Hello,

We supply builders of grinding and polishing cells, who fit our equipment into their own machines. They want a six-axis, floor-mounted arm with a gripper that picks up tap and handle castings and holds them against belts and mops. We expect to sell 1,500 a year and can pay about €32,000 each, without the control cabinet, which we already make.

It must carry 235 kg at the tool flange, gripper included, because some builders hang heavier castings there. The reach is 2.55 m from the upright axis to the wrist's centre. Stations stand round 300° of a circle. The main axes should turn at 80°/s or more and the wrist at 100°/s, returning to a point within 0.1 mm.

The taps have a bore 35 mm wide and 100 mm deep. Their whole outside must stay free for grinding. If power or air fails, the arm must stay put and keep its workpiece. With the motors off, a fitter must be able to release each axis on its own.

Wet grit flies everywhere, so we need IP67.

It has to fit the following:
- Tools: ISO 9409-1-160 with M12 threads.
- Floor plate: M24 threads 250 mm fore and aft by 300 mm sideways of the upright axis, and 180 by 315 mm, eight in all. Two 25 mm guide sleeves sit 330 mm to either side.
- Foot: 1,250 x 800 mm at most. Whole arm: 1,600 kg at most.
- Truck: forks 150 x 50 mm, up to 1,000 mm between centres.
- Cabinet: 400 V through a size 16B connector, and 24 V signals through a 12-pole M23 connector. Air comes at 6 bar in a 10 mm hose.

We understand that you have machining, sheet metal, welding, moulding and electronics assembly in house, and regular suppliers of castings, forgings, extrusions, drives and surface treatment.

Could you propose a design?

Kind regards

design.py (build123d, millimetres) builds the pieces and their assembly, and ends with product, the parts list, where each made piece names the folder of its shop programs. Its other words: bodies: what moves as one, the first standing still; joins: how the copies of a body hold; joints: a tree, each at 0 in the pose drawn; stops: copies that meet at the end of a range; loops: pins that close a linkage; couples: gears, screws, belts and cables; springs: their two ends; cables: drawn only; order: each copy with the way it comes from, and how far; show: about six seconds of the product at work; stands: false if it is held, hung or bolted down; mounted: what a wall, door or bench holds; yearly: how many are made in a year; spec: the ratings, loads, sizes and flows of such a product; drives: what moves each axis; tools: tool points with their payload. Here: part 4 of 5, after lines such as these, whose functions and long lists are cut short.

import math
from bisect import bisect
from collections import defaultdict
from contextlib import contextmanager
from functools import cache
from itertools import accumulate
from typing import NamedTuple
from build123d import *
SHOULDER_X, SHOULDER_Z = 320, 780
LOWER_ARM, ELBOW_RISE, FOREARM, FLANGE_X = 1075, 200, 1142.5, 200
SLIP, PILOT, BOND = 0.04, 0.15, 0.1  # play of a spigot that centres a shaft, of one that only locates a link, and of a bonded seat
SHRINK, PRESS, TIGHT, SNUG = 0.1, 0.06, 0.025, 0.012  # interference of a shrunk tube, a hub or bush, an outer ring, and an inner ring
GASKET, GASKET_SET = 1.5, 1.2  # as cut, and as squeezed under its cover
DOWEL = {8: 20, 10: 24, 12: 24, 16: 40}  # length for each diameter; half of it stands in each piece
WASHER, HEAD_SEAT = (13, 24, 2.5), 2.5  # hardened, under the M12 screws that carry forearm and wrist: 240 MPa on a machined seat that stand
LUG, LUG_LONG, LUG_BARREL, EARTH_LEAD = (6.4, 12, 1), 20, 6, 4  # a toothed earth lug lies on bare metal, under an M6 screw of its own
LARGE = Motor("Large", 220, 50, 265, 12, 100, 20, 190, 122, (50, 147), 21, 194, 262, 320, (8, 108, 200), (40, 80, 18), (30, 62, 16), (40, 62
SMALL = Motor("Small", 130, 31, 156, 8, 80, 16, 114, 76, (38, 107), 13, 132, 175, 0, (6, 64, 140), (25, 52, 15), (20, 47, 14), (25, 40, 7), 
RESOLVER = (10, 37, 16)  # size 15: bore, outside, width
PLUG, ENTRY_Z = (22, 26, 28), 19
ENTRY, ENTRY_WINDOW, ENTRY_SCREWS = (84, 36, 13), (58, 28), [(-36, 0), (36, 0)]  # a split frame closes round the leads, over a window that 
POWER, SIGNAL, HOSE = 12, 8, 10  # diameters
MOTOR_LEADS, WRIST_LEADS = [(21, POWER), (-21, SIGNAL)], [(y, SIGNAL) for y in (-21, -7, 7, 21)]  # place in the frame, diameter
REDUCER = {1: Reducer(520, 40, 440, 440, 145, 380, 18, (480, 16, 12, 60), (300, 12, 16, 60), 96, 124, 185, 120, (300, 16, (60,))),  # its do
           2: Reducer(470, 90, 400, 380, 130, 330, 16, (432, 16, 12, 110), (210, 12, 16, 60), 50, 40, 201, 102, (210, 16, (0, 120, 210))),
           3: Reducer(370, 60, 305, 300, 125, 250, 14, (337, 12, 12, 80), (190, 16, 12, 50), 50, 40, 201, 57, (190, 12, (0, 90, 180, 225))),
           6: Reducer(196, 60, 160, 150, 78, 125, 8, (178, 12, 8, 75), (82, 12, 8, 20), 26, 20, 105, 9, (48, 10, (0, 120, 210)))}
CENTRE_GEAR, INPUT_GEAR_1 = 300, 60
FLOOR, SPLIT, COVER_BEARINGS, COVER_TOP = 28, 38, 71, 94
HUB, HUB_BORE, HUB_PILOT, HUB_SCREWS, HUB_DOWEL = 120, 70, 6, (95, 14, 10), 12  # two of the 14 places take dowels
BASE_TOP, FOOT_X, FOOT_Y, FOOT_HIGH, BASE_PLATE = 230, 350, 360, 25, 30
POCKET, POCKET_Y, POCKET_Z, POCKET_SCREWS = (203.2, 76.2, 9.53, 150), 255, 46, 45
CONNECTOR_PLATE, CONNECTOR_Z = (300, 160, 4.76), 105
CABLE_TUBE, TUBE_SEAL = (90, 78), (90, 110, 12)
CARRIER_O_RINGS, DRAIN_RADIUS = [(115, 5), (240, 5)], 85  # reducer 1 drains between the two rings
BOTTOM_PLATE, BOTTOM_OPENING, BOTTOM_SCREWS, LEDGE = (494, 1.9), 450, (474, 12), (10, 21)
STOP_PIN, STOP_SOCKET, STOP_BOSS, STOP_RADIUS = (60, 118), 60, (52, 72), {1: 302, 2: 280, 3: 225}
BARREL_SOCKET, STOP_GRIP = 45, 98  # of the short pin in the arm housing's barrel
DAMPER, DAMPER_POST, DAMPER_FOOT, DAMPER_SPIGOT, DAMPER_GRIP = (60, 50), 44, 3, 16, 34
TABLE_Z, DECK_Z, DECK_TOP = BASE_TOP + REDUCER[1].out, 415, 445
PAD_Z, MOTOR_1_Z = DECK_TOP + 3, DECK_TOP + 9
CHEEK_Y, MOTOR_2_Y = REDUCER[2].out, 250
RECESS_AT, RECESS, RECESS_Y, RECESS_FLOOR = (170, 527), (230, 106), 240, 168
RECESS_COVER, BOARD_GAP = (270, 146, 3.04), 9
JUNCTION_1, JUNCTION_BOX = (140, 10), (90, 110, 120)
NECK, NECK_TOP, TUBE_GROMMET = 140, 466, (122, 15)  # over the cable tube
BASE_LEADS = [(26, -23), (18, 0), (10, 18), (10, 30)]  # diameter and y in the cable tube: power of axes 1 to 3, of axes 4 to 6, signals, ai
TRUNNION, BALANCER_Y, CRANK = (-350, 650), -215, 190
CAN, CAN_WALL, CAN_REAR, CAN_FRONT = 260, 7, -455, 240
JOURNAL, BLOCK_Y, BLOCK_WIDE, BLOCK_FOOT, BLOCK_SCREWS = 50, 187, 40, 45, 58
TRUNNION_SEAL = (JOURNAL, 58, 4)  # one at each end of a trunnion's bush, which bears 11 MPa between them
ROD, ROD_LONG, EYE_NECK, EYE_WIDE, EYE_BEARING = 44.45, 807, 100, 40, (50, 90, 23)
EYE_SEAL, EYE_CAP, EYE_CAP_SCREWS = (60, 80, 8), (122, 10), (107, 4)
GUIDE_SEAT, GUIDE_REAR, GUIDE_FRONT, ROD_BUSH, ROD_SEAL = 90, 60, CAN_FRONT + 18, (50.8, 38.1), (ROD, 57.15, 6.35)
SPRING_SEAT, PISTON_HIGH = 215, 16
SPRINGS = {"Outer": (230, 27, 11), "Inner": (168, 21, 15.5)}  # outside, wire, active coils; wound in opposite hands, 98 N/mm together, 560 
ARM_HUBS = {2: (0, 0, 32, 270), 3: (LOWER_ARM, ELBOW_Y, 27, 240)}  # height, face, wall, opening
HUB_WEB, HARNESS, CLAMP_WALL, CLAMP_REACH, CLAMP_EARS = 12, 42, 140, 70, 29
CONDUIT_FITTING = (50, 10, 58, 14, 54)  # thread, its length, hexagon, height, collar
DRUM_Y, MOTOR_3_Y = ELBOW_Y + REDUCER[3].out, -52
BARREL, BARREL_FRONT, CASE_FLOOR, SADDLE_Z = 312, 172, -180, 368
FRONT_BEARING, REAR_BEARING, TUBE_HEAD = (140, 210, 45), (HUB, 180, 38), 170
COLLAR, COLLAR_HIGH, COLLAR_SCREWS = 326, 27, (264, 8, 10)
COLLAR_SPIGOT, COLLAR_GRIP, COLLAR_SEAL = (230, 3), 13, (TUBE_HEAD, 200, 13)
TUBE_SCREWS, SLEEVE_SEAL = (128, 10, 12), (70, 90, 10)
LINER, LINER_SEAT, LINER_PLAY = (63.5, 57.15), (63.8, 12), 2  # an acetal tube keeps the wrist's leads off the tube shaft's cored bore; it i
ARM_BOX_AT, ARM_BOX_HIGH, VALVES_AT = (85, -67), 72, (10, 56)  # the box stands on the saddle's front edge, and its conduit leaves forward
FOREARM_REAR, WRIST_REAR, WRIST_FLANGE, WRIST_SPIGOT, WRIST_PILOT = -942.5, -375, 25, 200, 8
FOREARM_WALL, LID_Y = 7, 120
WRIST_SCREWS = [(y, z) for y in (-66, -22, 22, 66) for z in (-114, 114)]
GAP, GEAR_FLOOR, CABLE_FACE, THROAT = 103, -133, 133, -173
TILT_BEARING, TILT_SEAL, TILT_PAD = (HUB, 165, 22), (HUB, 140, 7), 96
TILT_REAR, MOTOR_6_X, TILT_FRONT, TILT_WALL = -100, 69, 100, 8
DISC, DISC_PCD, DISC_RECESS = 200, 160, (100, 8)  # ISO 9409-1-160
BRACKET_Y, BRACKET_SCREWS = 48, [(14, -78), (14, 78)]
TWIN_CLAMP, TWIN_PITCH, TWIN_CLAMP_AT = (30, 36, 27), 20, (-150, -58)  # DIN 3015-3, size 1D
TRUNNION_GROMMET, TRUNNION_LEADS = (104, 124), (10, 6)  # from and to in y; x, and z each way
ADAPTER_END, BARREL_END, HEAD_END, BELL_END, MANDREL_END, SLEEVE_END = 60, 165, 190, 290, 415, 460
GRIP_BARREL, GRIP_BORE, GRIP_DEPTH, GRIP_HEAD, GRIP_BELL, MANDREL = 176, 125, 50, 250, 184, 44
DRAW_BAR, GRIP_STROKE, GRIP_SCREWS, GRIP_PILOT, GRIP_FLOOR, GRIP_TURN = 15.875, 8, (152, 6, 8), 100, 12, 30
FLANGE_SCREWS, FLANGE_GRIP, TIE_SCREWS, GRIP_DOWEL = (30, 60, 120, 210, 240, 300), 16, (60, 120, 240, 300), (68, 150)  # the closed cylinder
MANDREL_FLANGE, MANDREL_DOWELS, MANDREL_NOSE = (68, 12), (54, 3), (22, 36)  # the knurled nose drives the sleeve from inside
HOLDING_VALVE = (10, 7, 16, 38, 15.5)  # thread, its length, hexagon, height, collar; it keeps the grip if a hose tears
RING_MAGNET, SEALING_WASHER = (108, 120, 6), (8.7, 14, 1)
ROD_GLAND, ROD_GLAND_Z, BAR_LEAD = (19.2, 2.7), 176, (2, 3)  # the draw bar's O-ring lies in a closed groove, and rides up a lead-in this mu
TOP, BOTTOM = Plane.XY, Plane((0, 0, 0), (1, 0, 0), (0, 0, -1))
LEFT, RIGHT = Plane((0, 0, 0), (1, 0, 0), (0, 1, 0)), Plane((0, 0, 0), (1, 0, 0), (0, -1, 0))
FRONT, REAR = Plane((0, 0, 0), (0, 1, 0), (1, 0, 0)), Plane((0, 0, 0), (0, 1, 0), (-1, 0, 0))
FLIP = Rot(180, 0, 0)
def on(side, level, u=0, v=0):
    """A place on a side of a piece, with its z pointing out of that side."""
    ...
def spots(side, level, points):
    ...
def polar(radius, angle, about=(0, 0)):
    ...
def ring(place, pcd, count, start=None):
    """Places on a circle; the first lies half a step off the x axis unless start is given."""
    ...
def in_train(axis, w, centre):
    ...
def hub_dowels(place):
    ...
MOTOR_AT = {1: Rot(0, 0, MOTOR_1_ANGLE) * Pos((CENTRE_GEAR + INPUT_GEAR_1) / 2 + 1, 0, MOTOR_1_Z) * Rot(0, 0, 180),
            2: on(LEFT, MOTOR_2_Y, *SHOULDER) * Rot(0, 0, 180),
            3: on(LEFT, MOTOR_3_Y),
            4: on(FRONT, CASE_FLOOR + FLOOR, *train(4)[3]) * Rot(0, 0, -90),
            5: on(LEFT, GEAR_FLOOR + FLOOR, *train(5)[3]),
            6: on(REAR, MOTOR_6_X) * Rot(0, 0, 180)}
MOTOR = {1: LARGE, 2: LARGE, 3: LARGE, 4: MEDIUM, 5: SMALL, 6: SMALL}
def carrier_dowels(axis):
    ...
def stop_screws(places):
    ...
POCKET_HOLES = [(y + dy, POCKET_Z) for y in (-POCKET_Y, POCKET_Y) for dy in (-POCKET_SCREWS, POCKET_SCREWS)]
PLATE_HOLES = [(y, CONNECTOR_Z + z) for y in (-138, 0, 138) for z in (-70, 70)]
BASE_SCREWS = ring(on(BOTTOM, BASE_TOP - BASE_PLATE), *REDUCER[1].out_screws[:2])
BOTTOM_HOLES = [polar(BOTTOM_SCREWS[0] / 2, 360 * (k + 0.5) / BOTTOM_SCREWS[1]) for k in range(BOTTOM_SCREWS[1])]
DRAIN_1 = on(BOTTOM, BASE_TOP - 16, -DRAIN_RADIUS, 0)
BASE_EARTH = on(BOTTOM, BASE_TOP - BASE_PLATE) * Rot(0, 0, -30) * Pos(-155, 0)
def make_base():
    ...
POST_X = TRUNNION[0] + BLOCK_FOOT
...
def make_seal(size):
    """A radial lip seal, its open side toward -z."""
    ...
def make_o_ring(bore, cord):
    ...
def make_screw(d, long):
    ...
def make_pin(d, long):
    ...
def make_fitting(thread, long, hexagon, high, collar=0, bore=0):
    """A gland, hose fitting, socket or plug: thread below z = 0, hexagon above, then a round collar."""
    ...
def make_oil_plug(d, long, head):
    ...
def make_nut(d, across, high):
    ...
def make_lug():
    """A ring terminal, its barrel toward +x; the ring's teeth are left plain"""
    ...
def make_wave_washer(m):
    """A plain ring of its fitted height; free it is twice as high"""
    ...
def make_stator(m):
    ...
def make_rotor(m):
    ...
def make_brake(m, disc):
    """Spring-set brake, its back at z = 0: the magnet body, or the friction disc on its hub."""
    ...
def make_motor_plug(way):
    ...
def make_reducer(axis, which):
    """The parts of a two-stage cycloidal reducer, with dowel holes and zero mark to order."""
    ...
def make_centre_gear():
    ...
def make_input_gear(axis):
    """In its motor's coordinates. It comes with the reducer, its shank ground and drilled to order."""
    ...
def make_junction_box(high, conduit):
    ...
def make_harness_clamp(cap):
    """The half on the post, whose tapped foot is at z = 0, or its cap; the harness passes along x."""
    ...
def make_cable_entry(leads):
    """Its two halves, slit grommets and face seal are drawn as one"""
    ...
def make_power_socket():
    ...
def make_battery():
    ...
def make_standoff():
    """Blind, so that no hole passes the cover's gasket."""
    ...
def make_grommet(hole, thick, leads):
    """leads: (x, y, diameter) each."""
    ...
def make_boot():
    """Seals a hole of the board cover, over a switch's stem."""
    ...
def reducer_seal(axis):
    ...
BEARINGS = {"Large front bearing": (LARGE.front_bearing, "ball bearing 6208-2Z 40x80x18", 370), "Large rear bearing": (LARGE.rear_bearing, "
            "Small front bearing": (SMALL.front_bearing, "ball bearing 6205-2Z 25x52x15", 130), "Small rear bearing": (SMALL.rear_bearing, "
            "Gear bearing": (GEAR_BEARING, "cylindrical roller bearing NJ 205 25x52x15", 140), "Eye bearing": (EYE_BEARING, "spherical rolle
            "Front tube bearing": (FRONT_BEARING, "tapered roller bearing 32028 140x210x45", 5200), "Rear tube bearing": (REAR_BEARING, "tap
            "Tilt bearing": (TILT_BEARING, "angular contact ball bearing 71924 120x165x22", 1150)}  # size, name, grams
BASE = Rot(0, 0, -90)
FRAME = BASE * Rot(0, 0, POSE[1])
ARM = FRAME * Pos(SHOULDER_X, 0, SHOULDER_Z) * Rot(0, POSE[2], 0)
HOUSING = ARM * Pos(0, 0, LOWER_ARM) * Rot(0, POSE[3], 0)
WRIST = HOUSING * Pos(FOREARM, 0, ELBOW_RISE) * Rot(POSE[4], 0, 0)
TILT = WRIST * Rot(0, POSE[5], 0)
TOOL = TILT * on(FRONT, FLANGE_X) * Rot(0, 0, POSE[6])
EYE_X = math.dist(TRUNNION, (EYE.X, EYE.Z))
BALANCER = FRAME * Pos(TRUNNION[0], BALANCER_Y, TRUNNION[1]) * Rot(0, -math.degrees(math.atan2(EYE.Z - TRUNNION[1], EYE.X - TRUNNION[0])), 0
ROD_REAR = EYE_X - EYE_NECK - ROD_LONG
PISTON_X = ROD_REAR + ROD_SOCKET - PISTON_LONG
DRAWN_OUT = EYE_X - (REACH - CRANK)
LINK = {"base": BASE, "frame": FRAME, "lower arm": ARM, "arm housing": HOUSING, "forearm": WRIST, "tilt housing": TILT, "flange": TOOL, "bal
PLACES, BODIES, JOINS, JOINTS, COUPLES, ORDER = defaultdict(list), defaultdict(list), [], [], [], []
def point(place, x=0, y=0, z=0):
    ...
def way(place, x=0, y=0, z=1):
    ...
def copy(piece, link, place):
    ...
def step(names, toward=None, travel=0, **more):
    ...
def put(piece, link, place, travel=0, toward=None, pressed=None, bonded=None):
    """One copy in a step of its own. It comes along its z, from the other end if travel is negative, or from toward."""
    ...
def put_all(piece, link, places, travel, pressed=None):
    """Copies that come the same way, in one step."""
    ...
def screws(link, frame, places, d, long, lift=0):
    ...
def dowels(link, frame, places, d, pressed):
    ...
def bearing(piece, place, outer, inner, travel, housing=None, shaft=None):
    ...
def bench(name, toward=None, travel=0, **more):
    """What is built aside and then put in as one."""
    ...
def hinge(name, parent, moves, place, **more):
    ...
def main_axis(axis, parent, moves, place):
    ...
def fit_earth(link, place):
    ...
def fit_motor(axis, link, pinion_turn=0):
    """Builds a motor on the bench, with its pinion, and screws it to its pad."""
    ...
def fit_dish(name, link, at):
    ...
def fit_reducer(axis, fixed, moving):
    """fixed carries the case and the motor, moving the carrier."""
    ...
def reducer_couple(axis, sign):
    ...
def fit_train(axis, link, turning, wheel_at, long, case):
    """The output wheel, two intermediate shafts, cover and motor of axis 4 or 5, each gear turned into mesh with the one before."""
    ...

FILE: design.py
def fasten_hub(axis):
    """Screws the lower arm to a reducer's carrier, which is soft and comes with pilot holes. Then the dowel holes are reamed through both from the hub's opening, and the dowels are driven in from there."""
    places, d = carrier_dowels(axis)
    screws("lower arm", ARM, ARM_SCREWS[axis], *REDUCER[axis].out_screws[2:])
    put_all(f"Dowel {d}x{DOWEL[d]}", "lower arm", [ARM * place * Pos(0, 0, -DOWEL[d] / 2) for place in places], -ARM_HUBS[axis][2] - DOWEL[d], "Lower arm-1")


def fit_stops(link, places):
    names = put_all("Stop pin", link, [LINK[link] * p for p in places], STOP_SOCKET + 70)
    screws(link, LINK[link], stop_screws(places), 12, 35)
    return names


def fit_box(piece, link, at):
    put(piece, link, at, 30)
    screws(link, at, spots(TOP, 4, JUNCTION_SCREWS), 8, 12)


main_axis(1, "base", "frame", BASE * Pos(0, 0, TABLE_Z))
main_axis(2, "frame", "lower arm", ARM * on(LEFT, 60))
main_axis(3, "lower arm", "arm housing", HOUSING * on(LEFT, DRUM_Y - 60))
main_axis(4, "arm housing", "forearm", HOUSING * on(FRONT, 0, *TUBE_AXIS))
main_axis(5, "forearm", "tilt housing", WRIST * on(LEFT, 0))
main_axis(6, "tilt housing", "flange", TOOL * Pos(0, 0, -60))

# Base, with its fork pockets and the connector plate
put("Base", "base", BASE)
put("Cable tube", "base", BASE, 60, pressed="Base-1")
for side, end, turn in ((FRONT, FOOT_X, 0), (REAR, -FOOT_X, 180)):
    for y in (-POCKET_Y, POCKET_Y):
        put("Fork pocket", "base", BASE * Pos(end, y, POCKET_Z) * Rot(0, 0, turn), 30, way(BASE * on(side, 0)))
    screws("base", BASE, spots(side, end, POCKET_HOLES), 16, 30, POCKET[2])
put("Connector plate gasket", "base", BASE * on(REAR, -FOOT_X, 0, CONNECTOR_Z), 20)
PANEL, NUT = BASE * on(REAR, -FOOT_X - GASKET_SET, 0, CONNECTOR_Z), (6, 10, 5.2)
PANEL_FACE = PANEL * Pos(0, 0, CONNECTOR_PLATE[2])
STUD_LUGS = [PANEL * on(BOTTOM, -k * (LUG[2] + NUT[2]), *EARTH_STUD) * Rot(0, 0, turn) for k, turn in enumerate((180, 0))]  # the supply's earth, then the strap to the base, each under its own nut
with bench("connector plate", way(PANEL), 30):
    put("Connector plate", "base", PANEL)
    put("Power socket", "base", PANEL_FACE * Pos(*POWER_SOCKET), 40)
    screws("base", PANEL_FACE, spots(TOP, 4, shifted(SOCKET_HOLES, POWER_SOCKET)), 4, 10)
    put("Signal socket", "base", PANEL_FACE * Pos(*SIGNAL_SOCKET), 20)
    put("Air inlet", "base", PANEL_FACE * Pos(*AIR_INLET), 20)
    put("Drain outlet", "base", PANEL_FACE * Pos(*DRAIN_OUTLET), 20)
    screws("base", PANEL_FACE, [Pos(*EARTH_STUD)], 6, 20)
    for place in STUD_LUGS:
        put("Earth lug", "base", place, 20)
        put("Nut M6", "base", place * Pos(0, 0, LUG[2]), 20)
screws("base", BASE, spots(REAR, -FOOT_X, PLATE_HOLES), 6, 16, GASKET_SET + CONNECTOR_PLATE[2])
for d, cord in CARRIER_O_RINGS:
    put(f"O-ring {d}x{cord}", "base", BASE * Pos(0, 0, BASE_TOP - 0.39 * cord), 230)
put("Drain fitting", "base", BASE * DRAIN_1, 20)

# Frame, with reducer 1 under it
with bench("frame", way(FRAME), 260):
    put("Frame", "frame", FRAME)
    fit_reducer(1, "frame", "base")
    put("Damper sleeve", "frame", FRAME * STOP_1 * Pos(0, 0, STOP_STEPS[0][1]), DAMPER[1] + 5, pressed=fit_stops("frame", [STOP_1])[0])
screws("base", BASE, BASE_SCREWS, *REDUCER[1].out_screws[2:])
fit_earth("base", BASE * BASE_EARTH)
put("Bottom plate gasket", "base", BASE * on(BOTTOM, LEDGE[0]), 20)
put("Bottom plate", "base", BASE * on(BOTTOM, LEDGE[0] - GASKET_SET), 20)
screws("base", BASE, spots(BOTTOM, LEDGE[0], BOTTOM_HOLES), 6, 12, GASKET_SET + BOTTOM_PLATE[1])
put("Cable tube seal", "frame", FRAME * Pos(0, 0, DECK_TOP - TUBE_SEAL[2]), 40, pressed="Frame-1")
put("Tube grommet", "frame", FRAME * Pos(0, 0, NECK_TOP - TUBE_GROMMET[1]), 25, pressed="Frame-1")
put_all("Oil plug", "frame", [FRAME * p for p in OIL_1], 16)
fit_motor(1, "frame")
hinge("centre gear", "frame", "centre gear", FRAME * Pos(0, 0, TABLE_Z + 20))
COUPLES += [{"follows": "centre gear", "drive": "axis 1", "ratio": -REDUCER[1].ratio * INPUT_GEAR_1 / CENTRE_GEAR, "between": ["Reducer 1 centre gear-1", "Reducer 1 crank-1"], "unit": True},
            {"follows": "rotor 1", "drive": "centre gear", "ratio": -CENTRE_GEAR / INPUT_GEAR_1, "between": ["Reducer 1 input gear-1", "Reducer 1 centre gear-1"], "unit": True}]
FRAME_BOX = FRAME * FRAME_BOX_PLACE
fit_box("Frame junction box", "frame", FRAME_BOX)
put("Conduit fitting", "frame", FRAME_BOX * FRAME_CONDUIT, 15)
fit_earth("frame", FRAME_BOX * BOX_EARTH)

# The boards ride on their cover
put("Grommet", "frame", FRAME * on(LEFT, CHEEK_Y + 4, *BOARD_WAY), 120, pressed="Frame-1")
put("Board cover gasket", "frame", FRAME * on(LEFT, RECESS_Y, *RECESS_AT), 20)
LID_IN = FRAME * on(RIGHT, RECESS_Y + GASKET_SET + RECESS_COVER[2], *RECESS_AT)
SMB_PLACE, BRAKE_PLACE = (LID_IN * Pos(*at, STANDOFF + 1.6) * FLIP for at in (SMB_AT, BRAKE_BOARD_AT))
BATTERY_PLACE = LID_IN * Pos(*BATTERY_AT, STANDOFF)
with bench("boards", way(LID_IN, z=-1), 80):
    put("Board cover", "frame", LID_IN)
    put_all("Standoff", "frame", [LID_IN * Pos(*p) for p in BOARD_POSTS + BATTERY_POSTS], -25, pressed="Board cover-1")
    JOINS += [[boot, "Board cover-1", "snap"] for boot in put_all("Boot", "frame", [LID_IN * Pos(*p) * FLIP for p in shifted(BUTTONS, BRAKE_BOARD_AT)], 10)]
    put("Measurement board", "frame", SMB_PLACE, -20)
    put("Brake release board", "frame", BRAKE_PLACE, -20)
    screws("frame", LID_IN, spots(TOP, STANDOFF + 1.6, BOARD_POSTS), 3, 8)
    put("Battery pack", "frame", BATTERY_PLACE, 40)
    screws("frame", BATTERY_PLACE, spots(TOP, 2, BATTERY_HOLES), 3, 8)
screws("frame", LID_IN, spots(BOTTOM, 0, [p for p in BOARD_COVER_HOLES if p not in GUARD_SCREWS]), 6, 12)
put("Button guard", "frame", LID_IN * Pos(0, 0, -GUARD), -10)
screws("frame", LID_IN, spots(BOTTOM, -GUARD, GUARD_SCREWS), 6, 20)

# Shoulder
fit_reducer(2, "frame", "lower arm")
fit_stops("frame", spots(RIGHT, CHEEK_Y, STOPS_2))
with bench("lower arm", way(ARM, 0, -1, 0), 150):
    put("Lower arm", "lower arm", ARM)
    for place in DAMPERS[2] + DAMPERS[3]:
        put("Damper sleeve", "lower arm", ARM * place * Pos(0, 0, DAMPER_FOOT), DAMPER[1], pressed=put("Damper post", "lower arm", ARM * place, 30))
    screws("lower arm", ARM, DAMPERS[2] + DAMPERS[3], 16, 75, DAMPER_GRIP)
    for clamp, (z, y, _, _), aside in zip(CLAMPS, ARM_HUBS.values(), (Vector(-6, 0, 0), Vector(-6, -6, 70))):  # each is closed round the harness, and drawn in with it
        here, at = clamp.position + aside, ARM * clamp * Rot(0, 0, 90)
        moves = [aside, Vector(-74, 0, 0), Vector(0, y - 85 - here.Y, z - here.Z), Vector(0, -150, 0)]
        with bench(f"harness clamp {z}", path=[list((ARM * Pos(move)).position - ARM.position) for move in moves]):
            put("Harness clamp", "lower arm", at)
            put("Harness clamp cap", "lower arm", at, 10)
            screws("lower arm", at, CLAMP_SCREWS, 5, 16)
    screws("lower arm", ARM, [place * Pos(0, 0, -12) * FLIP for place in CLAMPS], 8, 25)
fasten_hub(2)
fit_earth("lower arm", ARM * ARM_EARTH)
fit_motor(2, "frame")
reducer_couple(2, 1)
put_all("Oil plug", "frame", [FRAME * p for p in OIL_2], 16)

ROD_AXIS = BALANCER * on(FRONT, 0)
EYE_PLACE = BALANCER * on(RIGHT, 0, EYE_X, 0)
with bench("balancer", way(FRAME, -1, 0, 0.3), 500):
    put("Balancer housing", "balancer", BALANCER)
    with bench("rod guide", way(ROD_AXIS), 200):
        put("Rod guide", "balancer", ROD_AXIS)
        put("Rod bush", "balancer", ROD_AXIS * Pos(0, 0, GUIDE_REAR), -50, pressed="Rod guide-1")
        put("Rod bush", "balancer", ROD_AXIS * Pos(0, 0, FRONT_BUSH), 50, pressed="Rod guide-1")
        put("Rod wiper", "balancer", ROD_AXIS * Pos(0, 0, GUIDE_FRONT) * FLIP, -10, pressed="Rod guide-1")  # its lip faces out
    screws("balancer", ROD_AXIS, ring(Pos(0, 0, GUIDE_FRONT), *GUIDE_SCREWS[:2]), GUIDE_SCREWS[2], 30)
    for name in SPRINGS:
        put(f"{name} spring", "balancer", ROD_AXIS * Pos(0, 0, PISTON_X + PISTON_HIGH), CAN_REAR - CAN_FRONT)
    with bench("balancer rod", way(ROD_AXIS, z=-1), ROD_LONG + 90):
        put("Balancer rod", "balancer rod", ROD_AXIS * Pos(0, 0, ROD_REAR))
        put("Balancer piston", "balancer rod", ROD_AXIS * Pos(0, 0, PISTON_X), -30)
        screws("balancer rod", ROD_AXIS, [on(BOTTOM, PISTON_X + 21)], 20, 50)
    put("Eye stud", "balancer rod", ROD_AXIS * Pos(0, 0, EYE_X - EYE_NECK + 30), 50)
    put("Rod eye", "balancer rod", EYE_PLACE, 40, way(ROD_AXIS))
    put("Eye seal", "balancer rod", EYE_PLACE * Pos(0, 0, -EYE_WIDE / 2), -15, pressed="Rod eye-1")  # its lip faces out: dirt stays out, and spent grease can leave
    put("Balancer cover", "balancer", BALANCER * on(REAR, CAN_REAR), 20)
    screws("balancer", BALANCER, spots(REAR, CAN_REAR, CAN_HOLES), CAN_SCREWS[2], 30, 12.7)
    put("Membrane vent", "balancer", BALANCER * on(REAR, CAN_REAR - 12.7), 20)
    for side, y in zip((RIGHT, LEFT), POSTS):
        at = FRAME * on(side, y, *TRUNNION) * FLIP
        with bench(f"bearing block {y}", way(at, z=-1), 50):
            pillow = put("Bearing block", "frame", at)
            put("Trunnion bush", "frame", at * Pos(0, 0, TRUNNION_SEAL[2] - BLOCK_WIDE / 2), 50, pressed=pillow)
            put("Trunnion seal", "frame", at * Pos(0, 0, BLOCK_WIDE / 2 - TRUNNION_SEAL[2]), 10, pressed=pillow)
            put("Trunnion seal", "frame", at * Pos(0, 0, -BLOCK_WIDE / 2), -10, pressed=pillow)
screws("frame", FRAME, [on(REAR, POST_X, y, TRUNNION[1] + z) for y in POSTS for z in (-BLOCK_SCREWS, BLOCK_SCREWS)], 16, 45, 22)
put("Eye spacer", "lower arm", ARM * PIN_AT, 60)
rings = bearing("Eye bearing", EYE_PLACE * Pos(0, 0, -EYE_BEARING[2] / 2), "balancer rod", "lower arm", 45, housing="Rod eye-1")
put("Eye pin", "lower arm", ARM * PIN_AT, 125)
screws("lower arm", ARM, [PIN_AT], 16, 120, 36.5)
put("Eye cap", "balancer rod", EYE_PLACE, 20)
screws("balancer rod", EYE_PLACE, ring(Pos(0, 0, EYE_CAP_TOP), *EYE_CAP_SCREWS), 6, 20)
put("Grease nipple", "balancer rod", EYE_PLACE * Pos(0, 0, EYE_CAP_TOP), 10)
hinge("balancer swing", "frame", "balancer", BALANCER * on(LEFT, 0), range=[-12, 26])
JOINTS.append({"name": "balancer stroke", "type": "slide", "on": "balancer", "moves": "balancer rod", "at": point(ROD_AXIS, z=160), "axis": way(ROD_AXIS), "range": [-DRAWN_OUT - 1, 202 - DRAWN_OUT]})

# Arm housing, with the tube shaft, the axis 4 gears and reducer 3
TUBE = WRIST * on(FRONT, -FOREARM)
CAP = HOUSING * in_train(4, COVER_TOP + 4, TUBE_AXIS) * Rot(0, 0, -90)
with bench("arm housing", way(HOUSING, 0, 1, 0), 200):
    put("Arm housing", "arm housing", HOUSING)
    with bench("tube shaft", way(TUBE), 440):
        put("Tube shaft", "forearm", TUBE)
        rings = bearing("Front tube bearing", TUBE * Pos(0, 0, BARREL_FRONT - FRONT_BEARING[2]), "arm housing", "forearm", -360, "Arm housing-1", "Tube shaft-1")
        dowels("forearm", TUBE, hub_dowels(on(BOTTOM, TUBE_END)), HUB_DOWEL, "Tube shaft-1")
        dowels("forearm", TUBE, [on(TOP, TUBE_NOSE, *TUBE_DOWEL)], 12, "Tube shaft-1")
    with bench("collar", way(TUBE), 70):
        put("Collar", "arm housing", collar := HOUSING * COLLAR_AT)
        put("Tube seal", "arm housing", collar * Pos(0, 0, COLLAR_SPIGOT[1] + 2), -24, pressed="Collar-1")
    screws("arm housing", collar, ring(Pos(0, 0, COLLAR_GRIP), *COLLAR_SCREWS[:2]), COLLAR_SCREWS[2], 30)
    bearing("Rear tube bearing", TUBE * Pos(0, 0, CASE_FLOOR), "arm housing", "forearm", -90, "Arm housing-1", "Tube shaft-1")
    cover = fit_train(4, "arm housing", "forearm", TUBE * on(BOTTOM, CASE_FLOOR), 50, "Arm housing-1")
    put("Sleeve seal", "arm housing", CAP * Pos(0, 0, -SLEEVE_SEAL[2]), 20, pressed=cover)
    fit_dish("Rear cap", "arm housing", CAP)
    fit_reducer(3, "arm housing", "lower arm")
    fit_stops("arm housing", [on(RIGHT, DRUM_Y, *STOPS_3[1])])
    put("Short stop pin", "arm housing", HOUSING * on(RIGHT, DRUM_Y, *STOPS_3[0]), 70)
    screws("arm housing", HOUSING, [on(RIGHT, DRUM_Y, *STOPS_3[0])], 16, 120, STOP_GRIP)
    put_all("Oil plug", "arm housing", [HOUSING * p for p in OIL_3], 16)
    put("Oil plug", "arm housing", HOUSING * OIL_4, 16)
fasten_hub(3)
fit_motor(3, "arm housing")
reducer_couple(3, -1)
fit_box("Arm junction box", "arm housing", HOUSING * ARM_BOX_PLACE)
put("Conduit fitting", "arm housing", HOUSING * ARM_BOX_PLACE * ARM_CONDUIT, 15)
fit_earth("arm housing", HOUSING * ARM_BOX_PLACE * ARM_BOX_EARTH)
fit_box("Valve block", "arm housing", HOUSING * VALVES_PLACE)

# Forearm and wrist
with bench("liner", way(TUBE), LINER_LONG + 10):
    put("Liner", "forearm", TUBE * Pos(0, 0, CASE_FLOOR - LINER_W + LINER_PLAY))
    put("Liner mouth", "forearm", TUBE * Pos(0, 0, TUBE_NOSE), 20, pressed="Liner-1")
with bench("forearm", way(TUBE), 50):
    put("Forearm", "forearm", WRIST)
    put("O-ring {}x{}".format(*TUBE_O_RING), "forearm", WRIST * TUBE_FACE * Pos(0, 0, -0.39 * TUBE_O_RING[1]), 12)
    dowels("forearm", WRIST, [on(FRONT, WRIST_REAR, *WRIST_DOWEL)], 12, "Forearm-1")
put_all("Washer M12", "forearm", [WRIST * place for place in FOREARM_SCREWS], 10)
screws("forearm", WRIST, FOREARM_SCREWS, TUBE_SCREWS[2], 50, WASHER[2])
with bench("wrist", way(TUBE), 40):
    put("Wrist fork", "forearm", WRIST)
    with bench("tilt housing", way(TUBE), 300):
        put("Tilt housing", "tilt housing", TILT)
        fit_reducer(6, "tilt housing", "flange")
        fit_motor(6, "tilt housing")
        reducer_couple(6, -1)
        put_all("Small oil plug", "tilt housing", [TILT * place for place in OIL_6], 14)
        fit_dish("Tilt cover", "tilt housing", TILT * on(REAR, TILT_REAR))
        put_all("Calibration scale", "tilt housing", [TILT * place for place in SCALES], 10)
        screws("tilt housing", TILT, [place * Pos(x, 0) for place in SCALES for x in (-22, 22)], 4, 8, 1.52)
    for side, face, trunnion, level in ((RIGHT, GEAR_FLOOR, "Gear trunnion", -TILT_PAD), (LEFT, CABLE_FACE, "Support trunnion", 0)):
        put("Tilt seal", "forearm", WRIST * on(side, face) * Pos(0, 0, -TILT_BEARING[2] - 0.5) * FLIP, -80, pressed="Wrist fork-1")
        with bench(trunnion.lower(), way(WRIST * on(side, 0)), 90):
            shaft = put(trunnion, "tilt housing", TILT * on(side, level))
            bearing("Tilt bearing", WRIST * on(side, face) * Pos(0, 0, -TILT_BEARING[2]), "forearm", "tilt housing", -50, "Wrist fork-1", shaft)
    screws("tilt housing", TILT, ring(on(LEFT, CABLE_FACE - 3), *SUPPORT_SCREWS[:2]), SUPPORT_SCREWS[2], 45)
    put_all("Dowel 12x70", "tilt housing", hub_dowels(TILT * on(RIGHT, 14 - TILT_PAD)), 75, pressed="Tilt housing-1")
    fit_train(5, "forearm", "tilt housing", TILT * on(RIGHT, GEAR_FLOOR), 90, "Wrist fork-1")
    put("Trunnion grommet", "tilt housing", TILT * on(LEFT, TRUNNION_GROMMET[0]), 45, pressed="Support trunnion-1")
    put("Twin clamp", "forearm", clamp := WRIST * on(LEFT, CABLE_FACE, *TWIN_CLAMP_AT), 20)
    screws("forearm", clamp, [Pos()], 6, 35, TWIN_CLAMP[2])
    put("Lead bracket", "forearm", WRIST * WRIST_END, 10)
    screws("forearm", WRIST * WRIST_END, spots(TOP, BRACKET, BRACKET_SCREWS), 5, 16)
    put("Wrist cable entry", "forearm", entry := WRIST * WRIST_END * BRACKET_ENTRY, 16)
    screws("forearm", entry, spots(TOP, ENTRY[2], ENTRY_SCREWS), 5, 20)
    put(f"O-ring {WRIST_SPIGOT}x2", "forearm", WRIST * on(REAR, WRIST_REAR - 0.85), 35)
for up in (1, -1):
    for piece, x, clear in (("Washer M12", WRIST_SEAT, 5), ("Screw M12x50", WRIST_SEAT + WASHER[2], 52)):
        names = [copy(piece, "forearm", WRIST * on(FRONT, x, y, z)) for y, z in WRIST_SCREWS if z * up > 0]
        step(names, path=[[clear * v for v in way(TUBE)], [80 * v for v in way(WRIST, z=up)]])
fit_dish("Cable cover", "forearm", WRIST * on(LEFT, CABLE_FACE))
fit_dish("Forearm cover", "forearm", WRIST * on(LEFT, LID_Y))
with bench("turning disc", way(TOOL), 20):
    put("Turning disc", "flange", TOOL)
    dowels("flange", TOOL, [Pos(DISC_PCD / 2, 0)], 12, "Turning disc-1")
screws("flange", TOOL, ring(Pos(0, 0, -DISC_RECESS[1] - 8), *REDUCER[6].out_screws[:2]), *REDUCER[6].out_screws[2:])
# The disc's dowel holes are reamed through into the carrier from the recess, and the dowels are driven in from there.
put_all("Dowel 10x24", "flange", [TOOL * place * FLIP * Pos(0, 0, -DOWEL[10] / 2) for place in carrier_dowels(6)[0]], 40, "Reducer 6 carrier-1")
REGULATOR = WRIST * REGULATOR_AT * Rot(0, 0, 168)
put("Regulator", "forearm", REGULATOR, 20)
put("Pressure gauge", "forearm", REGULATOR * Pos(0, 0, 66), 15)
put("Filter bowl", "forearm", REGULATOR * on(RIGHT, -44, 0, 45), 15)

# Gripper
GRIPPER, PISTON_SEAT = TOOL * Rot(0, 0, GRIP_TURN), on(BOTTOM, GRIP_PISTON[0] + 9)
SENSOR, SWITCH = (GRIPPER * Pos(*p, BARREL_END) * Rot(0, 0, math.degrees(math.atan2(p[1], p[0]))) for p in SIDE_UNITS)
with bench("gripper adapter", way(TOOL), 30):
    put("Gripper adapter", "flange", TOOL)
    dowels("flange", GRIPPER, [on(TOP, ADAPTER_END, *polar(*GRIP_DOWEL))], 12, "Gripper adapter-1")
screws("flange", TOOL, flange_screws(FLANGE_GRIP), 12, 35)
with bench("gripper", way(GRIPPER), 60):
    put("Gripper barrel", "flange", GRIPPER)
    with bench("gripper piston", way(GRIPPER), 70):
        put("Gripper piston", "draw bar", GRIPPER)
        put("Ring magnet", "draw bar", GRIPPER * Pos(0, 0, MAGNET_Z), 20, bonded="Gripper piston-1")
        put("Draw bar", "draw bar", GRIPPER * Pos(0, 0, GRIP_PISTON[1] - 6), 20)
        put("Sealing washer", "draw bar", GRIPPER * PISTON_SEAT, 15)
        screws("draw bar", GRIPPER, [PISTON_SEAT], 8, 40, SEALING_WASHER[2])
        put("O-ring 120x3", "draw bar", GRIPPER * Pos(0, 0, PISTON_SEAL), -30)
    put(f"O-ring {GRIP_BORE}x2", "flange", GRIPPER * Pos(0, 0, BARREL_END - 0.85), 320)
    with bench("gripper head", way(GRIPPER), 320):
        put("Gripper head", "flange", GRIPPER)
        put("O-ring 15.5x2", "flange", GRIPPER * Pos(0, 0, ROD_GLAND_Z), 20)
        dowels("flange", GRIPPER, ring(on(TOP, HEAD_END), *MANDREL_DOWELS), 8, "Gripper head-1")
    put("Mandrel", "flange", GRIPPER, 290)
    put("Gripper bell", "flange", GRIPPER, 290)
    screws("flange", GRIPPER, ring(Pos(0, 0, HEAD_END + 25), *GRIP_SCREWS[:2]), 8, 65)
    put("Expanding sleeve", None, GRIPPER * Pos(0, 0, MANDREL_END), 60)
    put("Mandrel tip", "draw bar", GRIPPER, 20)
    screws("draw bar", GRIPPER, [Pos(0, 0, SLEEVE_END + 16)], 8, 30)
    put("Hose fitting", "flange", GRIPPER * PORTS[0], 14)
    put("Holding valve", "flange", GRIPPER * PORTS[1], 14)
    put("Pipe fitting", "flange", GRIPPER * SWITCH_PORT, 8)
    put("Pipe fitting", "flange", GRIPPER * PILOT_PORT, 8)
    put("Stroke sensor", "flange", SENSOR, 40, way(SENSOR, 1, 0, 0))
    put("Pressure switch", "flange", SWITCH, 40, way(SWITCH, 1, 0, 0))
    screws("flange", GRIPPER, spots(TOP, HEAD_END - 9, SIDE_UNITS), 8, 30)
screws("flange", GRIPPER, tie_screws(TOP, HEAD_END), 8, 150)

JOINTS.append({"name": "grip", "type": "slide", "on": "flange", "moves": "draw bar", "at": point(GRIPPER, z=PISTON_SEAL), "axis": way(GRIPPER, z=-1), "range": [0, GRIP_STROKE]})


# ---------------------------------------------------------------- Cables and hoses
CABLES = []
LEAD_COLOUR, COIL_COLOUR, EARTH_COLOUR = "#e8602c rubber", "#f4472a plastic", "green rubber"


def via(link, *points, frame=None):
    """Corners that a link holds, in its coordinates or those of frame."""
    return [(link, ((frame or LINK[link]) * Pos(*p)).position) for p in points]


def rounded(corners):
    """Stations (link, point, direction) along straight runs, with the widest arcs that fit at the corners."""
    legs = [b - a for (_, a), (_, b) in zip(corners, corners[1:])]
    ways = [leg.normalized() for leg in legs]
    halves = [0, *(math.tan(math.radians(a.get_angle(b)) / 2) for a, b in zip(ways, ways[1:])), 0]
    room = [min(leg.length / max(a + b, 1e-6), 300) for leg, a, b in zip(legs, halves, halves[1:])]
    stations = [(*corners[0], ways[0])]
    for (link, corner), a, b, half, radius in zip(corners[1:], ways, ways[1:], halves[1:], map(min, room, room[1:])):
        middle = [(link, corner + (b - a).normalized() * radius * (math.hypot(1, half) - 1), (a + b).normalized())] if half > 0.3 else []
        stations += [(link, corner - a * radius * half, a), *middle, (link, corner + b * radius * half, b)]
    return [*stations, (*corners[-1], ways[-1])]


def beside(path, by):
    """The corners of a level run that keeps a distance to the left of path."""
    ways = [(Vector(b) - Vector(a)).normalized() for a, b in zip(path, path[1:])]
    return [tuple(Vector(p) + Vector(0, 0, by).cross(a + b) / (1 + a.dot(b))) for p, a, b in zip(path, ways[:1] + ways, ways + ways[-1:])]


def coil(spine, radius, pitch, before, after):
    """A coiled hose round the curve through spine, with a plain tail at each end."""
    curve = Edge.make_spline([p for _, p in spine])
    nearest = lambda p: min(spine, key=lambda corner: (corner[1] - p).length)[0]
    count, heading = 8 * round(curve.length / pitch), curve.tangent_at(0)
    out, turns = (spine[0][1] - before[-1][1]).cross(heading), []
    for k in range(count + 1):
        centre, heading = curve.position_at(k / count), curve.tangent_at(k / count)
        out = (out - heading * out.dot(heading)).normalized()
        spoke = out.rotate(Axis((0, 0, 0), heading), 45 * k)
        turns.append((nearest(centre), centre + spoke * radius, (heading.cross(spoke) * radius + heading * (pitch / math.tau)).normalized()))
    last = max(range(count - 7, count + 1), key=lambda k: turns[k][2].dot((after[0][1] - turns[k][1]).normalized()))
    (link0, p0, way0), (link1, p1, way1) = turns[0], turns[last]
    return rounded([*before, (link0, p0 - way0 * radius), (link0, p0)]) + turns[1:last] + rounded([(link1, p1), (link1, p1 + way1 * radius), *after])


def lay(d, finish, stations):
    stations = [s for s, before in zip(stations, [None, *stations]) if not before or (s[1] - before[1]).length > 0.5]
    CABLES.append({"d": d, "finish": finish, "through": [[link, [round(v, 2) for v in p], [round(v, 4) for v in heading]] for link, p, heading in stations]})


def cable(d, finish, *corners):
    lay(d, finish, rounded([corner for group in corners for corner in group]))


MOTOR_LINK = {1: "frame", 2: "frame", 3: "arm housing", 4: "arm housing", 5: "forearm", 6: "tilt housing"}


def in_motor(axis, *points):
    return via(MOTOR_LINK[axis], *points, frame=LINK[MOTOR_LINK[axis]] * MOTOR_AT[axis])


def through_entry(axis, side, straight):
    """From straight outside a motor's cable entry to the plug behind it."""
    m = MOTOR[axis]
    u, v = plug_at(m, side)
    return in_motor(axis, *[(x, round(v), m.shield_end + GASKET_SET + ENTRY_Z) for x in (m.across / 2 + 22 + straight, m.across / 2 + 22, u + PLUG[0] / 2)])


def to_lug(link, place, straight):
    """From straight before an earth lug into its barrel."""
    return via(link, *[(x, 0, LUG_BARREL / 2) for x in (LUG_LONG + straight, LUG_LONG)], frame=place)


# Inside each motor: winding, brake, resolver and earth to their plugs
for axis, m in MOTOR.items():
    for hole, d, end, finish in zip(lead_holes(m), (5, 3), (m.stack[1] + m.winding, bearing_span(m)[2]), ("black rubber", "red rubber")):
        cable(d, finish, in_motor(axis, (*hole, m.shield_end), (*hole, end)))
    u, v = plug_at(m, -1)
    cable(3, "white rubber", in_motor(axis, (u - PLUG[0] / 2, v + 8, m.shield_end + 6), (*polar(RESOLVER[1] / 2, -m.plug_angle), m.shield_end + 6)))
    cable(EARTH_LEAD, EARTH_COLOUR, to_lug(MOTOR_LINK[axis], LINK[MOTOR_LINK[axis]] * MOTOR_AT[axis] * motor_earth(m), u - PLUG[0] / 2 - motor_earth(m).position.X - LUG_LONG))

# From the base's sockets, in one loose turn and up the cable tube to the frame's junction box: 1.6 m or more of each lead take the twist of axis 1
BOX_REAR, BOX_TOP, BOX_SIDE = JUNCTION_1[0] - JUNCTION_BOX[0] / 2, PAD_Z + JUNCTION_BOX[2], JUNCTION_BOX[1] / 2
SLACK_TURN = [(-215, -45, 85), (-70, -185, 55), (185, -185, 40), (185, 185, 40), (-150, 185, 40), (-150, 0, 40), (0, 0, 40)]
SOCKETS = [(POWER_SOCKET[0] - 20, 0, -22), (POWER_SOCKET[0] + 8, 0, -22), (*SIGNAL_SOCKET, -10), (*AIR_INLET, -12)]
for (d, y), (u, v, w), finish, z in zip(BASE_LEADS, SOCKETS, ("black rubber", "black rubber", "grey rubber", "blue plastic"), (548, 535, 515, 515)):
    cable(d, finish, via("base", (u, v, w), (u, v, w - 75), frame=PANEL_FACE), via("base", *beside(SLACK_TURN, y)[1:], (0, y, BASE_TOP)),
          via("frame", (0, y, NECK_TOP - TUBE_GROMMET[1]), (0, y, NECK_TOP), (0, y, z), (BOX_REAR, y, z)))
cable(HOSE, "black plastic", via("base", (0, 0, 22), (0, 0, 66), frame=BASE * DRAIN_1), via("base", (*DRAIN_OUTLET, -80), (*DRAIN_OUTLET, -12), frame=PANEL_FACE))  # reducer 1's drain

# Earth: from the power socket to the plate's stud and on to the base, and from each junction box to its link
cable(EARTH_LEAD, EARTH_COLOUR, via("base", (POWER_SOCKET[0] + 30, -8, -22), (POWER_SOCKET[0] + 30, -8, -50), (EARTH_STUD[0] - LUG_LONG - 15, EARTH_STUD[1], -50), frame=PANEL_FACE), to_lug("base", STUD_LUGS[0], 15))
cable(EARTH_LEAD, EARTH_COLOUR, to_lug("base", STUD_LUGS[1], 15)[::-1], *[via("base", (LUG_LONG + 15, 0, 40), frame=place) for place in (STUD_LUGS[1], BASE * BASE_EARTH)], to_lug("base", BASE * BASE_EARTH, 15))
cable(EARTH_LEAD, EARTH_COLOUR, to_lug("frame", FRAME_BOX * BOX_EARTH, -BOX_EARTH.position.Y - BOX_SIDE - LUG_LONG))
cable(EARTH_LEAD, EARTH_COLOUR, to_lug("arm housing", HOUSING * ARM_BOX_PLACE * ARM_BOX_EARTH, -ARM_BOX_EARTH.position.X - JUNCTION_BOX[0] / 2 - LUG_LONG))

# Motors 1 and 2, the boards and the battery
for d, side, (x, y), z in ((POWER, 1, (6, 21), 615), (SIGNAL, -1, (-18, -13), 615)):
    cable(d, LEAD_COLOUR, via("frame", (105, y, BOX_TOP), (105, y, z), (x, y, z)), through_entry(1, side, 42))
for d, side, x, z in ((POWER, -1, 0, 480), (SIGNAL, 1, 0, 500)):
    cable(d, LEAD_COLOUR, via("frame", (BOX_REAR, 50, z + 20), (x, 50, z + 20), (x, 270 + side * 10, z + 20), (60, 470 + side * 15, 640 + side * 20)), through_entry(2, -side, 70 + side * 15))
SMB_PLUGS, BRAKE_PLUG, BATTERY_PLUG = [(34, 14), (34, -2), (34, -18)], (0, 20), (38, 28)  # on the boards' backs, in their coordinates
for k, (board, plug) in enumerate([*((SMB_PLACE, p) for p in SMB_PLUGS), (BRAKE_PLACE, BRAKE_PLUG)]):
    x, z = shifted(BOARD_LEADS, BOARD_WAY)[k]
    cable(6, "grey rubber", via("frame", (x, JUNCTION_1[1] + BOX_SIDE, z), (x, CHEEK_Y + 4 + GROMMET, z), (x, RECESS_FLOOR + (18 if k == 3 else -6), z)), via("frame", (*plug, -34), (*plug, 0), frame=board))
for finish, pole in (("red rubber", -1), ("black rubber", 1)):
    cable(1.8, finish, via("frame", *[(pole - 20, 0, z) for z in (34, 44)], frame=BATTERY_PLACE),
          via("frame", *[(BATTERY_PLUG[0] + pole, BATTERY_PLUG[1], z) for z in (-42, 0)], frame=SMB_PLACE))

# The main harness: into the lower arm on axis 2, through its two clamps, out on axis 3, and in an arch to the arm's junction box.
# The arch passes the lower arm ahead of the elbow and above it, where the arm never comes
CLAMP_X = CLAMP_WALL - CLAMP_REACH
IN_FITTING = [(0, 0, 0), (0, 0, CONDUIT_FITTING[3])]
TO_SHOULDER = (via("frame", *IN_FITTING, frame=FRAME_BOX * FRAME_CONDUIT) + via("frame", (JUNCTION_1[0], -220, 500), (SHOULDER_X - 60, -420, 520), (SHOULDER_X, -420, SHOULDER_Z), (SHOULDER_X, -250, SHOULDER_Z))
               + via("lower arm", (0, -240, 0)))
cable(EARTH_LEAD, EARTH_COLOUR, TO_SHOULDER, to_lug("lower arm", ARM * ARM_EARTH, -ARM_EARTH.position.Z - LUG_LONG))  # the lower arm's earth runs inside the conduit, and leaves it on axis 2
cable(HARNESS, "black rubber", TO_SHOULDER,
      via("lower arm", (0, -92, 0), (CLAMP_X, -125, 260), *[(CLAMP_X, c.position.Y, c.position.Z + dz) for c in CLAMPS for dz in (-60, -14, 14, 60)], (0, -290, LOWER_ARM), (0, -420, LOWER_ARM)),
      via("arm housing", (0, -620, 0), (310, -490, -120), (240, -290, 300)), via("arm housing", (0, 0, 200), *IN_FITTING[::-1], frame=HOUSING * ARM_BOX_PLACE * ARM_CONDUIT))

# Motors 3 and 4: over the barrel, behind the collar
ARM_BOX_REAR, ARM_BOX_LEFT = ARM_BOX_AT[0] - JUNCTION_BOX[0] / 2, ARM_BOX_AT[1] + BOX_SIDE
for k, (axis, d, side, loop) in enumerate(((3, SIGNAL, -1, [(175, 110)]), (3, POWER, 1, [(160, 90), (135, -40)]), (4, SIGNAL, -1, [(180, 130)]), (4, POWER, 1, [(178, 90)]))):
    x, z = 122 + 13 * k, 390 + 6 * (d == POWER)
    cable(d, LEAD_COLOUR, via("arm housing", (x - 46, ARM_BOX_LEFT, z), (x - 46, 12, z), (x, 70, 378), (x, 176, 280), *[(x + 40 * (h < 120 and axis == 3), y, h) for y, h in loop]),
          through_entry(axis, side, 48))

# Motors 5 and 6: a power and a signal lead for each, from the rear cap along axis 4, through the liner, to the bracket in the wrist.
# Motor 6's go on through the twin clamp under the cable cover, where a loose turn winds and unwinds with axis 5, and through the support trunnion's grommet.
OVER_SHIELD = SMALL.shield_end + 21
PLUG_5_Y, PLUG_6_X, CLAMP_Y = GEAR_FLOOR + FLOOR + OVER_SHIELD, MOTOR_6_X - OVER_SHIELD, CABLE_FACE + TWIN_CLAMP[2] / 2
for (y, d), axis, side in zip(WRIST_LEADS, (5, 5, 6, 6), (-1, 1, -1, 1)):
    (u, v), z, level = plug_at(SMALL, side), DISHES["Rear cap"].entry_z, CABLE_FACE + 26 + side * 6
    to_wrist = (via("arm housing", *[(x, ARM_BOX_AT[1] - 8 + y, 400) for x in (ARM_BOX_REAR, -220)])
                + via("arm housing", (185 + y, y, z), (125, y, z), (45, y, z), (0, y, z), (0, y * 0.7, -40), frame=CAP * Pos(0, 0, GASKET_SET))
                + via("forearm", (-850, 0, -y * 0.7), *[(x, BRACKET_Y, -y) for x in (-480, WRIST_REAR - WRIST_PILOT, -366)]))
    if axis == 5:
        cable(d, "black rubber", to_wrist, via("forearm", (-325, PLUG_5_Y, -v), (MOTOR_5[0] + u - PLUG[0] / 2, PLUG_5_Y, MOTOR_5[1] - v)))
    else:
        low, (ahead, aside) = TWIN_CLAMP_AT[1] - side * TWIN_PITCH / 2, TRUNNION_LEADS
        cable(d, "black rubber", to_wrist, via("forearm", (-325, PLUG_5_Y, -y - 25), *[(TWIN_CLAMP_AT[0] + x, CLAMP_Y, low) for x in (-110, -16, 16, 40)], *[(x, level, h) for x, h in ((-50, -78), (76, -78), (76, 72))]),
              via("tilt housing", (-68, level, 72), (-68, level, -62), frame=WRIST),
              via("tilt housing", (62, level, side * aside), *[(ahead, h, side * aside) for h in (level, *TRUNNION_GROMMET[::-1], 74)], (PLUG_6_X + 28, 74, v), (PLUG_6_X, 74, v), (PLUG_6_X, PLUG[0] / 2 - u, v)))

# The gripper's air: valve 1 feeds the regulator and the gripping side, valve 2 the releasing side
VALVE_X, VALVE_Y = VALVES_AT
cable(HOSE, "black plastic", via("arm housing", (ARM_BOX_REAR, -34, 393), (-30, -34, 393), (-30, VALVE_Y - 46, 393)))
cable(5, "black rubber", via("arm housing", (ARM_BOX_REAR, -34, 415), (-70, -34, 415), (-90, 50, 500), (VALVE_X - 32, VALVE_Y - 23, 520), (VALVE_X - 32, VALVE_Y - 23, SADDLE_Z + 94)))
lay(6, "black plastic", coil(via("arm housing", (105, 62, 448), (180, 68, 412)) + via("forearm", (-865, 172, 78), (-745, 176, 20), (-655, 174, 0), (-585, 174, 0)), 22, 14,
                             via("arm housing", (VALVE_X + 20, VALVE_Y - 23, SADDLE_Z + 68), (VALVE_X + 20, VALVE_Y - 23, 500)), via("forearm", (-110, 0, 45), (-23, 0, 45), frame=REGULATOR * Rot(0, 0, 180))))
lay(HOSE, COIL_COLOUR, coil(via("forearm", (-325, 242, 62), (-225, 242, 62), (-135, 242, 28), (-65, 240, -45)), 40, 15, via("forearm", (0, 46, 45), (0, 120, 45), frame=REGULATOR),
                            via("forearm", (40, 200, -125)) + via("flange", (0, 0, HOLDING_VALVE[3] + 55), (0, 0, HOLDING_VALVE[3]), frame=GRIPPER * PORTS[1])))
lay(HOSE, COIL_COLOUR, coil(via("arm housing", (-20, 175, 440), (80, 172, 365), (250, 208, 297), (365, 228, 222), (465, 232, 155), (590, 228, 100))
                            + via("forearm", (-395, 135, -230), (-275, 150, -212), (-150, 205, -155), (-45, 222, -118)), 38, 16,
                            via("arm housing", (VALVE_X, VALVE_Y + 23, SADDLE_Z + 68), (VALVE_X, VALVE_Y + 23, 530), (VALVE_X - 50, VALVE_Y + 75, 530)), via("flange", (0, 0, 60), (0, 0, 20), frame=GRIPPER * PORTS[0])))
# Copper pipes: to the pressure switch, and from the releasing side to the holding valve's pilot
cable(4, "copper", via("flange", (0, 0, 14), (0, 0, 32), frame=GRIPPER * SWITCH_PORT), via("flange", (10, 62, -12), (10, 24, -12), frame=SWITCH))
cable(4, "copper", via("flange", (0, 0, 14), (0, 0, 34), frame=GRIPPER * PILOT_PORT), via("flange", (50, 0, 25), (HOLDING_VALVE[4] / 2, 0, 25), frame=GRIPPER * PORTS[1]))

# The gripper's signals: a spiral length inside the long hose's coil gives the wrist its slack
lay(5, "light grey rubber", coil(via("arm housing", (175, 192, 329), (250, 208, 297), (365, 228, 222), (465, 232, 155)), 17, 10,
                                 via("arm housing", (74, ARM_BOX_LEFT, 412), (74, 15, 412), (95, 60, 380), (95, 130, 380)),
                                 via("forearm", (-590, 172, -150), (-420, 205, -130), (-260, 195, -265), (-125, 150, -215)) + via("flange", (10, 0, -150), (10, 0, -95), frame=SWITCH)))
cable(5, "black rubber", via("flange", (-6, 0, -95), (-6, 0, -125), frame=SWITCH), via("flange", *[(*polar(108, a), 40) for a in (-10, 30, 70)]), via("flange", (2, -55, -125), (2, -24, -125), frame=SENSOR))


def placed(piece, shape):
    return [place * shape for place in PLACES[piece]]


if __name__ == "__main__":
    assembly = Compound(children=[
        *placed("Base", make_base()),  # Base
        *placed("Cable tube", make_turned("Cable tube")),  # Cable tube
        *placed("Dowel 16x40", make_pin(16, 40)),  # Dowel 16x40
        *placed("Fork pocket", make_fork_pocket()),  # Fork pocket
        *placed("Screw M16x30", make_screw(16, 30)),  # Screw M16x30
        *placed("Connector plate gasket", make_gasket("Connector plate gasket")),  # Connector plate gasket
        *placed("Connector plate", make_plate("Connector plate")),  # Connector plate
        *placed("Power socket", make_power_socket()),  # Power socket
        *placed("Screw M4x10", make_screw(4, 10)),  # Screw M4x10
        *placed("Signal socket", make_fitting(20, 10, 26, 30, 23)),  # Signal socket
        *placed("Air inlet", make_fitting(16, 12, 19, 22, 16, 10)),  # Air inlet
        *placed("Drain outlet", make_fitting(16, 12, 19, 22, 18)),  # Drain outlet
        *placed("Screw M6x20", make_screw(6, 20)),  # Screw M6x20
        *placed("Earth lug", make_lug()),  # Earth lug
        *placed("Nut M6", make_nut(*NUT)),  # Nut M6
        *placed("Screw M6x16", make_screw(6, 16)),  # Screw M6x16
        *placed("O-ring 115x5", make_o_ring(115, 5)),  # O-ring 115x5
        *placed("O-ring 240x5", make_o_ring(240, 5)),  # O-ring 240x5
        *placed("Drain fitting", make_fitting(16, 12, 19, 22, 16, 10)),  # Drain fitting
        *placed("Frame", make_frame()),  # Frame
        *placed("Reducer 1 case", make_reducer(1, "case")),  # Reducer 1 case
        *placed("Reducer 1 carrier", make_reducer(1, "carrier")),  # Reducer 1 carrier
        *placed("Reducer 1 crank", make_reducer(1, "crank")),  # Reducer 1 crank
        *placed("Reducer 1 disc", make_reducer(1, "disc")),  # Reducer 1 disc
        *placed("Reducer 1 main bearing", make_reducer(1, "bearing")),  # Reducer 1 main bearing
        *placed("Reducer 1 centre gear", make_centre_gear()),  # Reducer 1 centre gear
        *placed("Dowel 12x24", make_pin(12, 24)),  # Dowel 12x24
        *placed("O-ring 440x2", make_o_ring(440, 2)),  # O-ring 440x2
        *placed("Reducer 1 seal", make_seal(reducer_seal(1))),  # Reducer 1 seal
        *placed("Screw M12x60", make_screw(12, 60)),  # Screw M12x60
        *placed("Stop pin", make_turned("Stop pin")),  # Stop pin
        *placed("Screw M12x35", make_screw(12, 35)),  # Screw M12x35
        *placed("Damper sleeve", make_damper_sleeve()),  # Damper sleeve
        *placed("Screw M16x60", make_screw(16, 60)),  # Screw M16x60
        *placed("Bottom plate gasket", make_gasket("Bottom plate gasket")),  # Bottom plate gasket
        *placed("Bottom plate", make_plate("Bottom plate")),  # Bottom plate
        *placed("Screw M6x12", make_screw(6, 12)),  # Screw M6x12
        *placed("Cable tube seal", make_seal(TUBE_SEAL)),  # Cable tube seal
        *placed("Tube grommet", make_grommet(*TUBE_GROMMET, [(0, y, d) for d, y in BASE_LEADS])),  # Tube grommet
        *placed("Oil plug", make_oil_plug(16, 11, 22)),  # Oil plug
        *placed("Large motor shaft", make_turned("Large motor shaft")),  # Large motor shaft
        *placed("Large rotor", make_rotor(LARGE)),  # Large rotor
        *placed("Large front bearing outer ring", make_bearing(BEARINGS["Large front bearing"][0], inner=False)),  # Large front bearing outer ring
        *placed("Large front bearing inner ring", make_bearing(BEARINGS["Large front bearing"][0], inner=True)),  # Large front bearing inner ring
        *placed("Large front shield", make_front_shield(LARGE)),  # Large front shield
        *placed("Large motor seal", make_seal(LARGE.seal)),  # Large motor seal
        *placed("Large motor housing", make_motor_housing(LARGE)),  # Large motor housing
        *placed("Large stator", make_stator(LARGE)),  # Large stator
        *placed("Large brake body", make_brake(LARGE, disc=False)),  # Large brake body
        *placed("Large brake disc", make_brake(LARGE, disc=True)),  # Large brake disc
        *placed("Large rear bearing outer ring", make_bearing(BEARINGS["Large rear bearing"][0], inner=False)),  # Large rear bearing outer ring
        *placed("Large rear bearing inner ring", make_bearing(BEARINGS["Large rear bearing"][0], inner=True)),  # Large rear bearing inner ring
        *placed("Large wave washer", make_wave_washer(LARGE)),  # Large wave washer
        *placed("Large rear shield", make_rear_shield(LARGE)),  # Large rear shield
        *placed("Screw M8x200", make_screw(8, 200)),  # Screw M8x200
        *placed("Screw M5x35", make_screw(5, 35)),  # Screw M5x35
        *placed("Resolver stator", make_ring(24, RESOLVER[1], RESOLVER[2], 0.5)),  # Resolver stator
        *placed("Resolver rotor", make_ring(RESOLVER[0], 23.4, RESOLVER[2], 0.5)),  # Resolver rotor
        *placed("Power plug", make_motor_plug(1)),  # Power plug
        *placed("Resolver plug", make_motor_plug(-1)),  # Resolver plug
        *placed("Large motor cover gasket", make_gasket("Large motor cover gasket")),  # Large motor cover gasket
        *placed("Large motor cover", make_dish("Large motor cover")),  # Large motor cover
        *placed("Screw M5x60", make_screw(5, 60)),  # Screw M5x60
        *placed("Motor cable entry", make_cable_entry(MOTOR_LEADS)),  # Motor cable entry
        *placed("Screw M5x20", make_screw(5, 20)),  # Screw M5x20
        *placed("Reducer 1 input gear", make_input_gear(1)),  # Reducer 1 input gear
        *placed("Spring pin 6x36", make_pin(6, 36)),  # Spring pin 6x36
        *placed("O-ring 100x2", make_o_ring(100, 2)),  # O-ring 100x2
        *placed("Frame junction box", make_junction_box(JUNCTION_BOX[2], FRAME_CONDUIT)),  # Frame junction box
        *placed("Conduit fitting", make_fitting(*CONDUIT_FITTING, HARNESS)),  # Conduit fitting
        *placed("Screw M8x12", make_screw(8, 12)),  # Screw M8x12
        *placed("Grommet", make_grommet(BOARD_HOLE, GROMMET, [(*p, 6) for p in BOARD_LEADS])),  # Grommet
        *placed("Board cover gasket", make_gasket("Board cover gasket")),  # Board cover gasket
        *placed("Board cover", make_plate("Board cover")),  # Board cover
        *placed("Standoff", make_standoff()),  # Standoff
        *placed("Boot", make_boot()),  # Boot
        *placed("Measurement board", make_board(SMB)),  # Measurement board
        *placed("Brake release board", make_board(BRAKE_BOARD)),  # Brake release board
        *placed("Screw M3x8", make_screw(3, 8)),  # Screw M3x8
        *placed("Battery pack", make_battery()),  # Battery pack
        *placed("Button guard", make_plate("Button guard")),  # Button guard
        *placed("Reducer 2 case", make_reducer(2, "case")),  # Reducer 2 case
        *placed("Reducer 2 carrier", make_reducer(2, "carrier")),  # Reducer 2 carrier
        *placed("Reducer 2 crank", make_reducer(2, "crank")),  # Reducer 2 crank
        *placed("Reducer 2 disc", make_reducer(2, "disc")),  # Reducer 2 disc
        *placed("Reducer 2 main bearing", make_reducer(2, "bearing")),  # Reducer 2 main bearing
        *placed("O-ring 380x2", make_o_ring(380, 2)),  # O-ring 380x2
        *placed("Reducer 2 seal", make_seal(reducer_seal(2))),  # Reducer 2 seal
        *placed("Screw M12x110", make_screw(12, 110)),  # Screw M12x110
        *placed("Lower arm", make_lower_arm()),  # Lower arm
        *placed("Damper post", make_turned("Damper post")),  # Damper post
        *placed("Screw M16x75", make_screw(16, 75)),  # Screw M16x75
        *placed("Harness clamp", make_harness_clamp(cap=False)),  # Harness clamp
        *placed("Harness clamp cap", make_harness_clamp(cap=True)),  # Harness clamp cap
        *placed("Screw M5x16", make_screw(5, 16)),  # Screw M5x16
        *placed("Screw M8x25", make_screw(8, 25)),  # Screw M8x25
        *placed("Reducer 2 input gear", make_input_gear(2)),  # Reducer 2 input gear
        *placed("Balancer housing", make_balancer_housing()),  # Balancer housing
        *placed("Rod guide", make_turned("Rod guide")),  # Rod guide
        *placed("Rod bush", make_ring(ROD + PILOT, ROD_BUSH[0] + PRESS, ROD_BUSH[1])),  # Rod bush
        *placed("Rod wiper", make_seal(ROD_SEAL)),  # Rod wiper
        *placed("Screw M10x30", make_screw(10, 30)),  # Screw M10x30
        *placed("Outer spring", make_spring("Outer")),  # Outer spring
        *placed("Inner spring", make_spring("Inner")),  # Inner spring
        *placed("Balancer rod", make_bar("Balancer rod")),  # Balancer rod
        *placed("Balancer piston", make_turned("Balancer piston")),  # Balancer piston
        *placed("Screw M20x50", make_screw(20, 50)),  # Screw M20x50
        *placed("Eye stud", make_ring(0, 24, 70, start=-70)),  # Eye stud
        *placed("Rod eye", make_rod_eye()),  # Rod eye
        *placed("Eye seal", make_seal(EYE_SEAL)),  # Eye seal
        *placed("Balancer cover", make_plate("Balancer cover")),  # Balancer cover
        *placed("Membrane vent", make_fitting(16, 10, 19, 16, 17)),  # Membrane vent
        *placed("Bearing block", make_bearing_block()),  # Bearing block
        *placed("Trunnion bush", make_ring(JOURNAL, 56 + PRESS, BLOCK_WIDE - 2 * TRUNNION_SEAL[2])),  # Trunnion bush
        *placed("Trunnion seal", make_ring(*TRUNNION_SEAL)),  # Trunnion seal
        *placed("Screw M16x45", make_screw(16, 45)),  # Screw M16x45
        *placed("Eye spacer", make_turned("Eye spacer")),  # Eye spacer
        *placed("Eye bearing outer ring", make_bearing(BEARINGS["Eye bearing"][0], inner=False)),  # Eye bearing outer ring
        *placed("Eye bearing inner ring", make_bearing(BEARINGS["Eye bearing"][0], inner=True)),  # Eye bearing inner ring
        *placed("Eye pin", make_turned("Eye pin")),  # Eye pin
        *placed("Screw M16x120", make_screw(16, 120)),  # Screw M16x120
        *placed("Eye cap", make_turned("Eye cap")),  # Eye cap
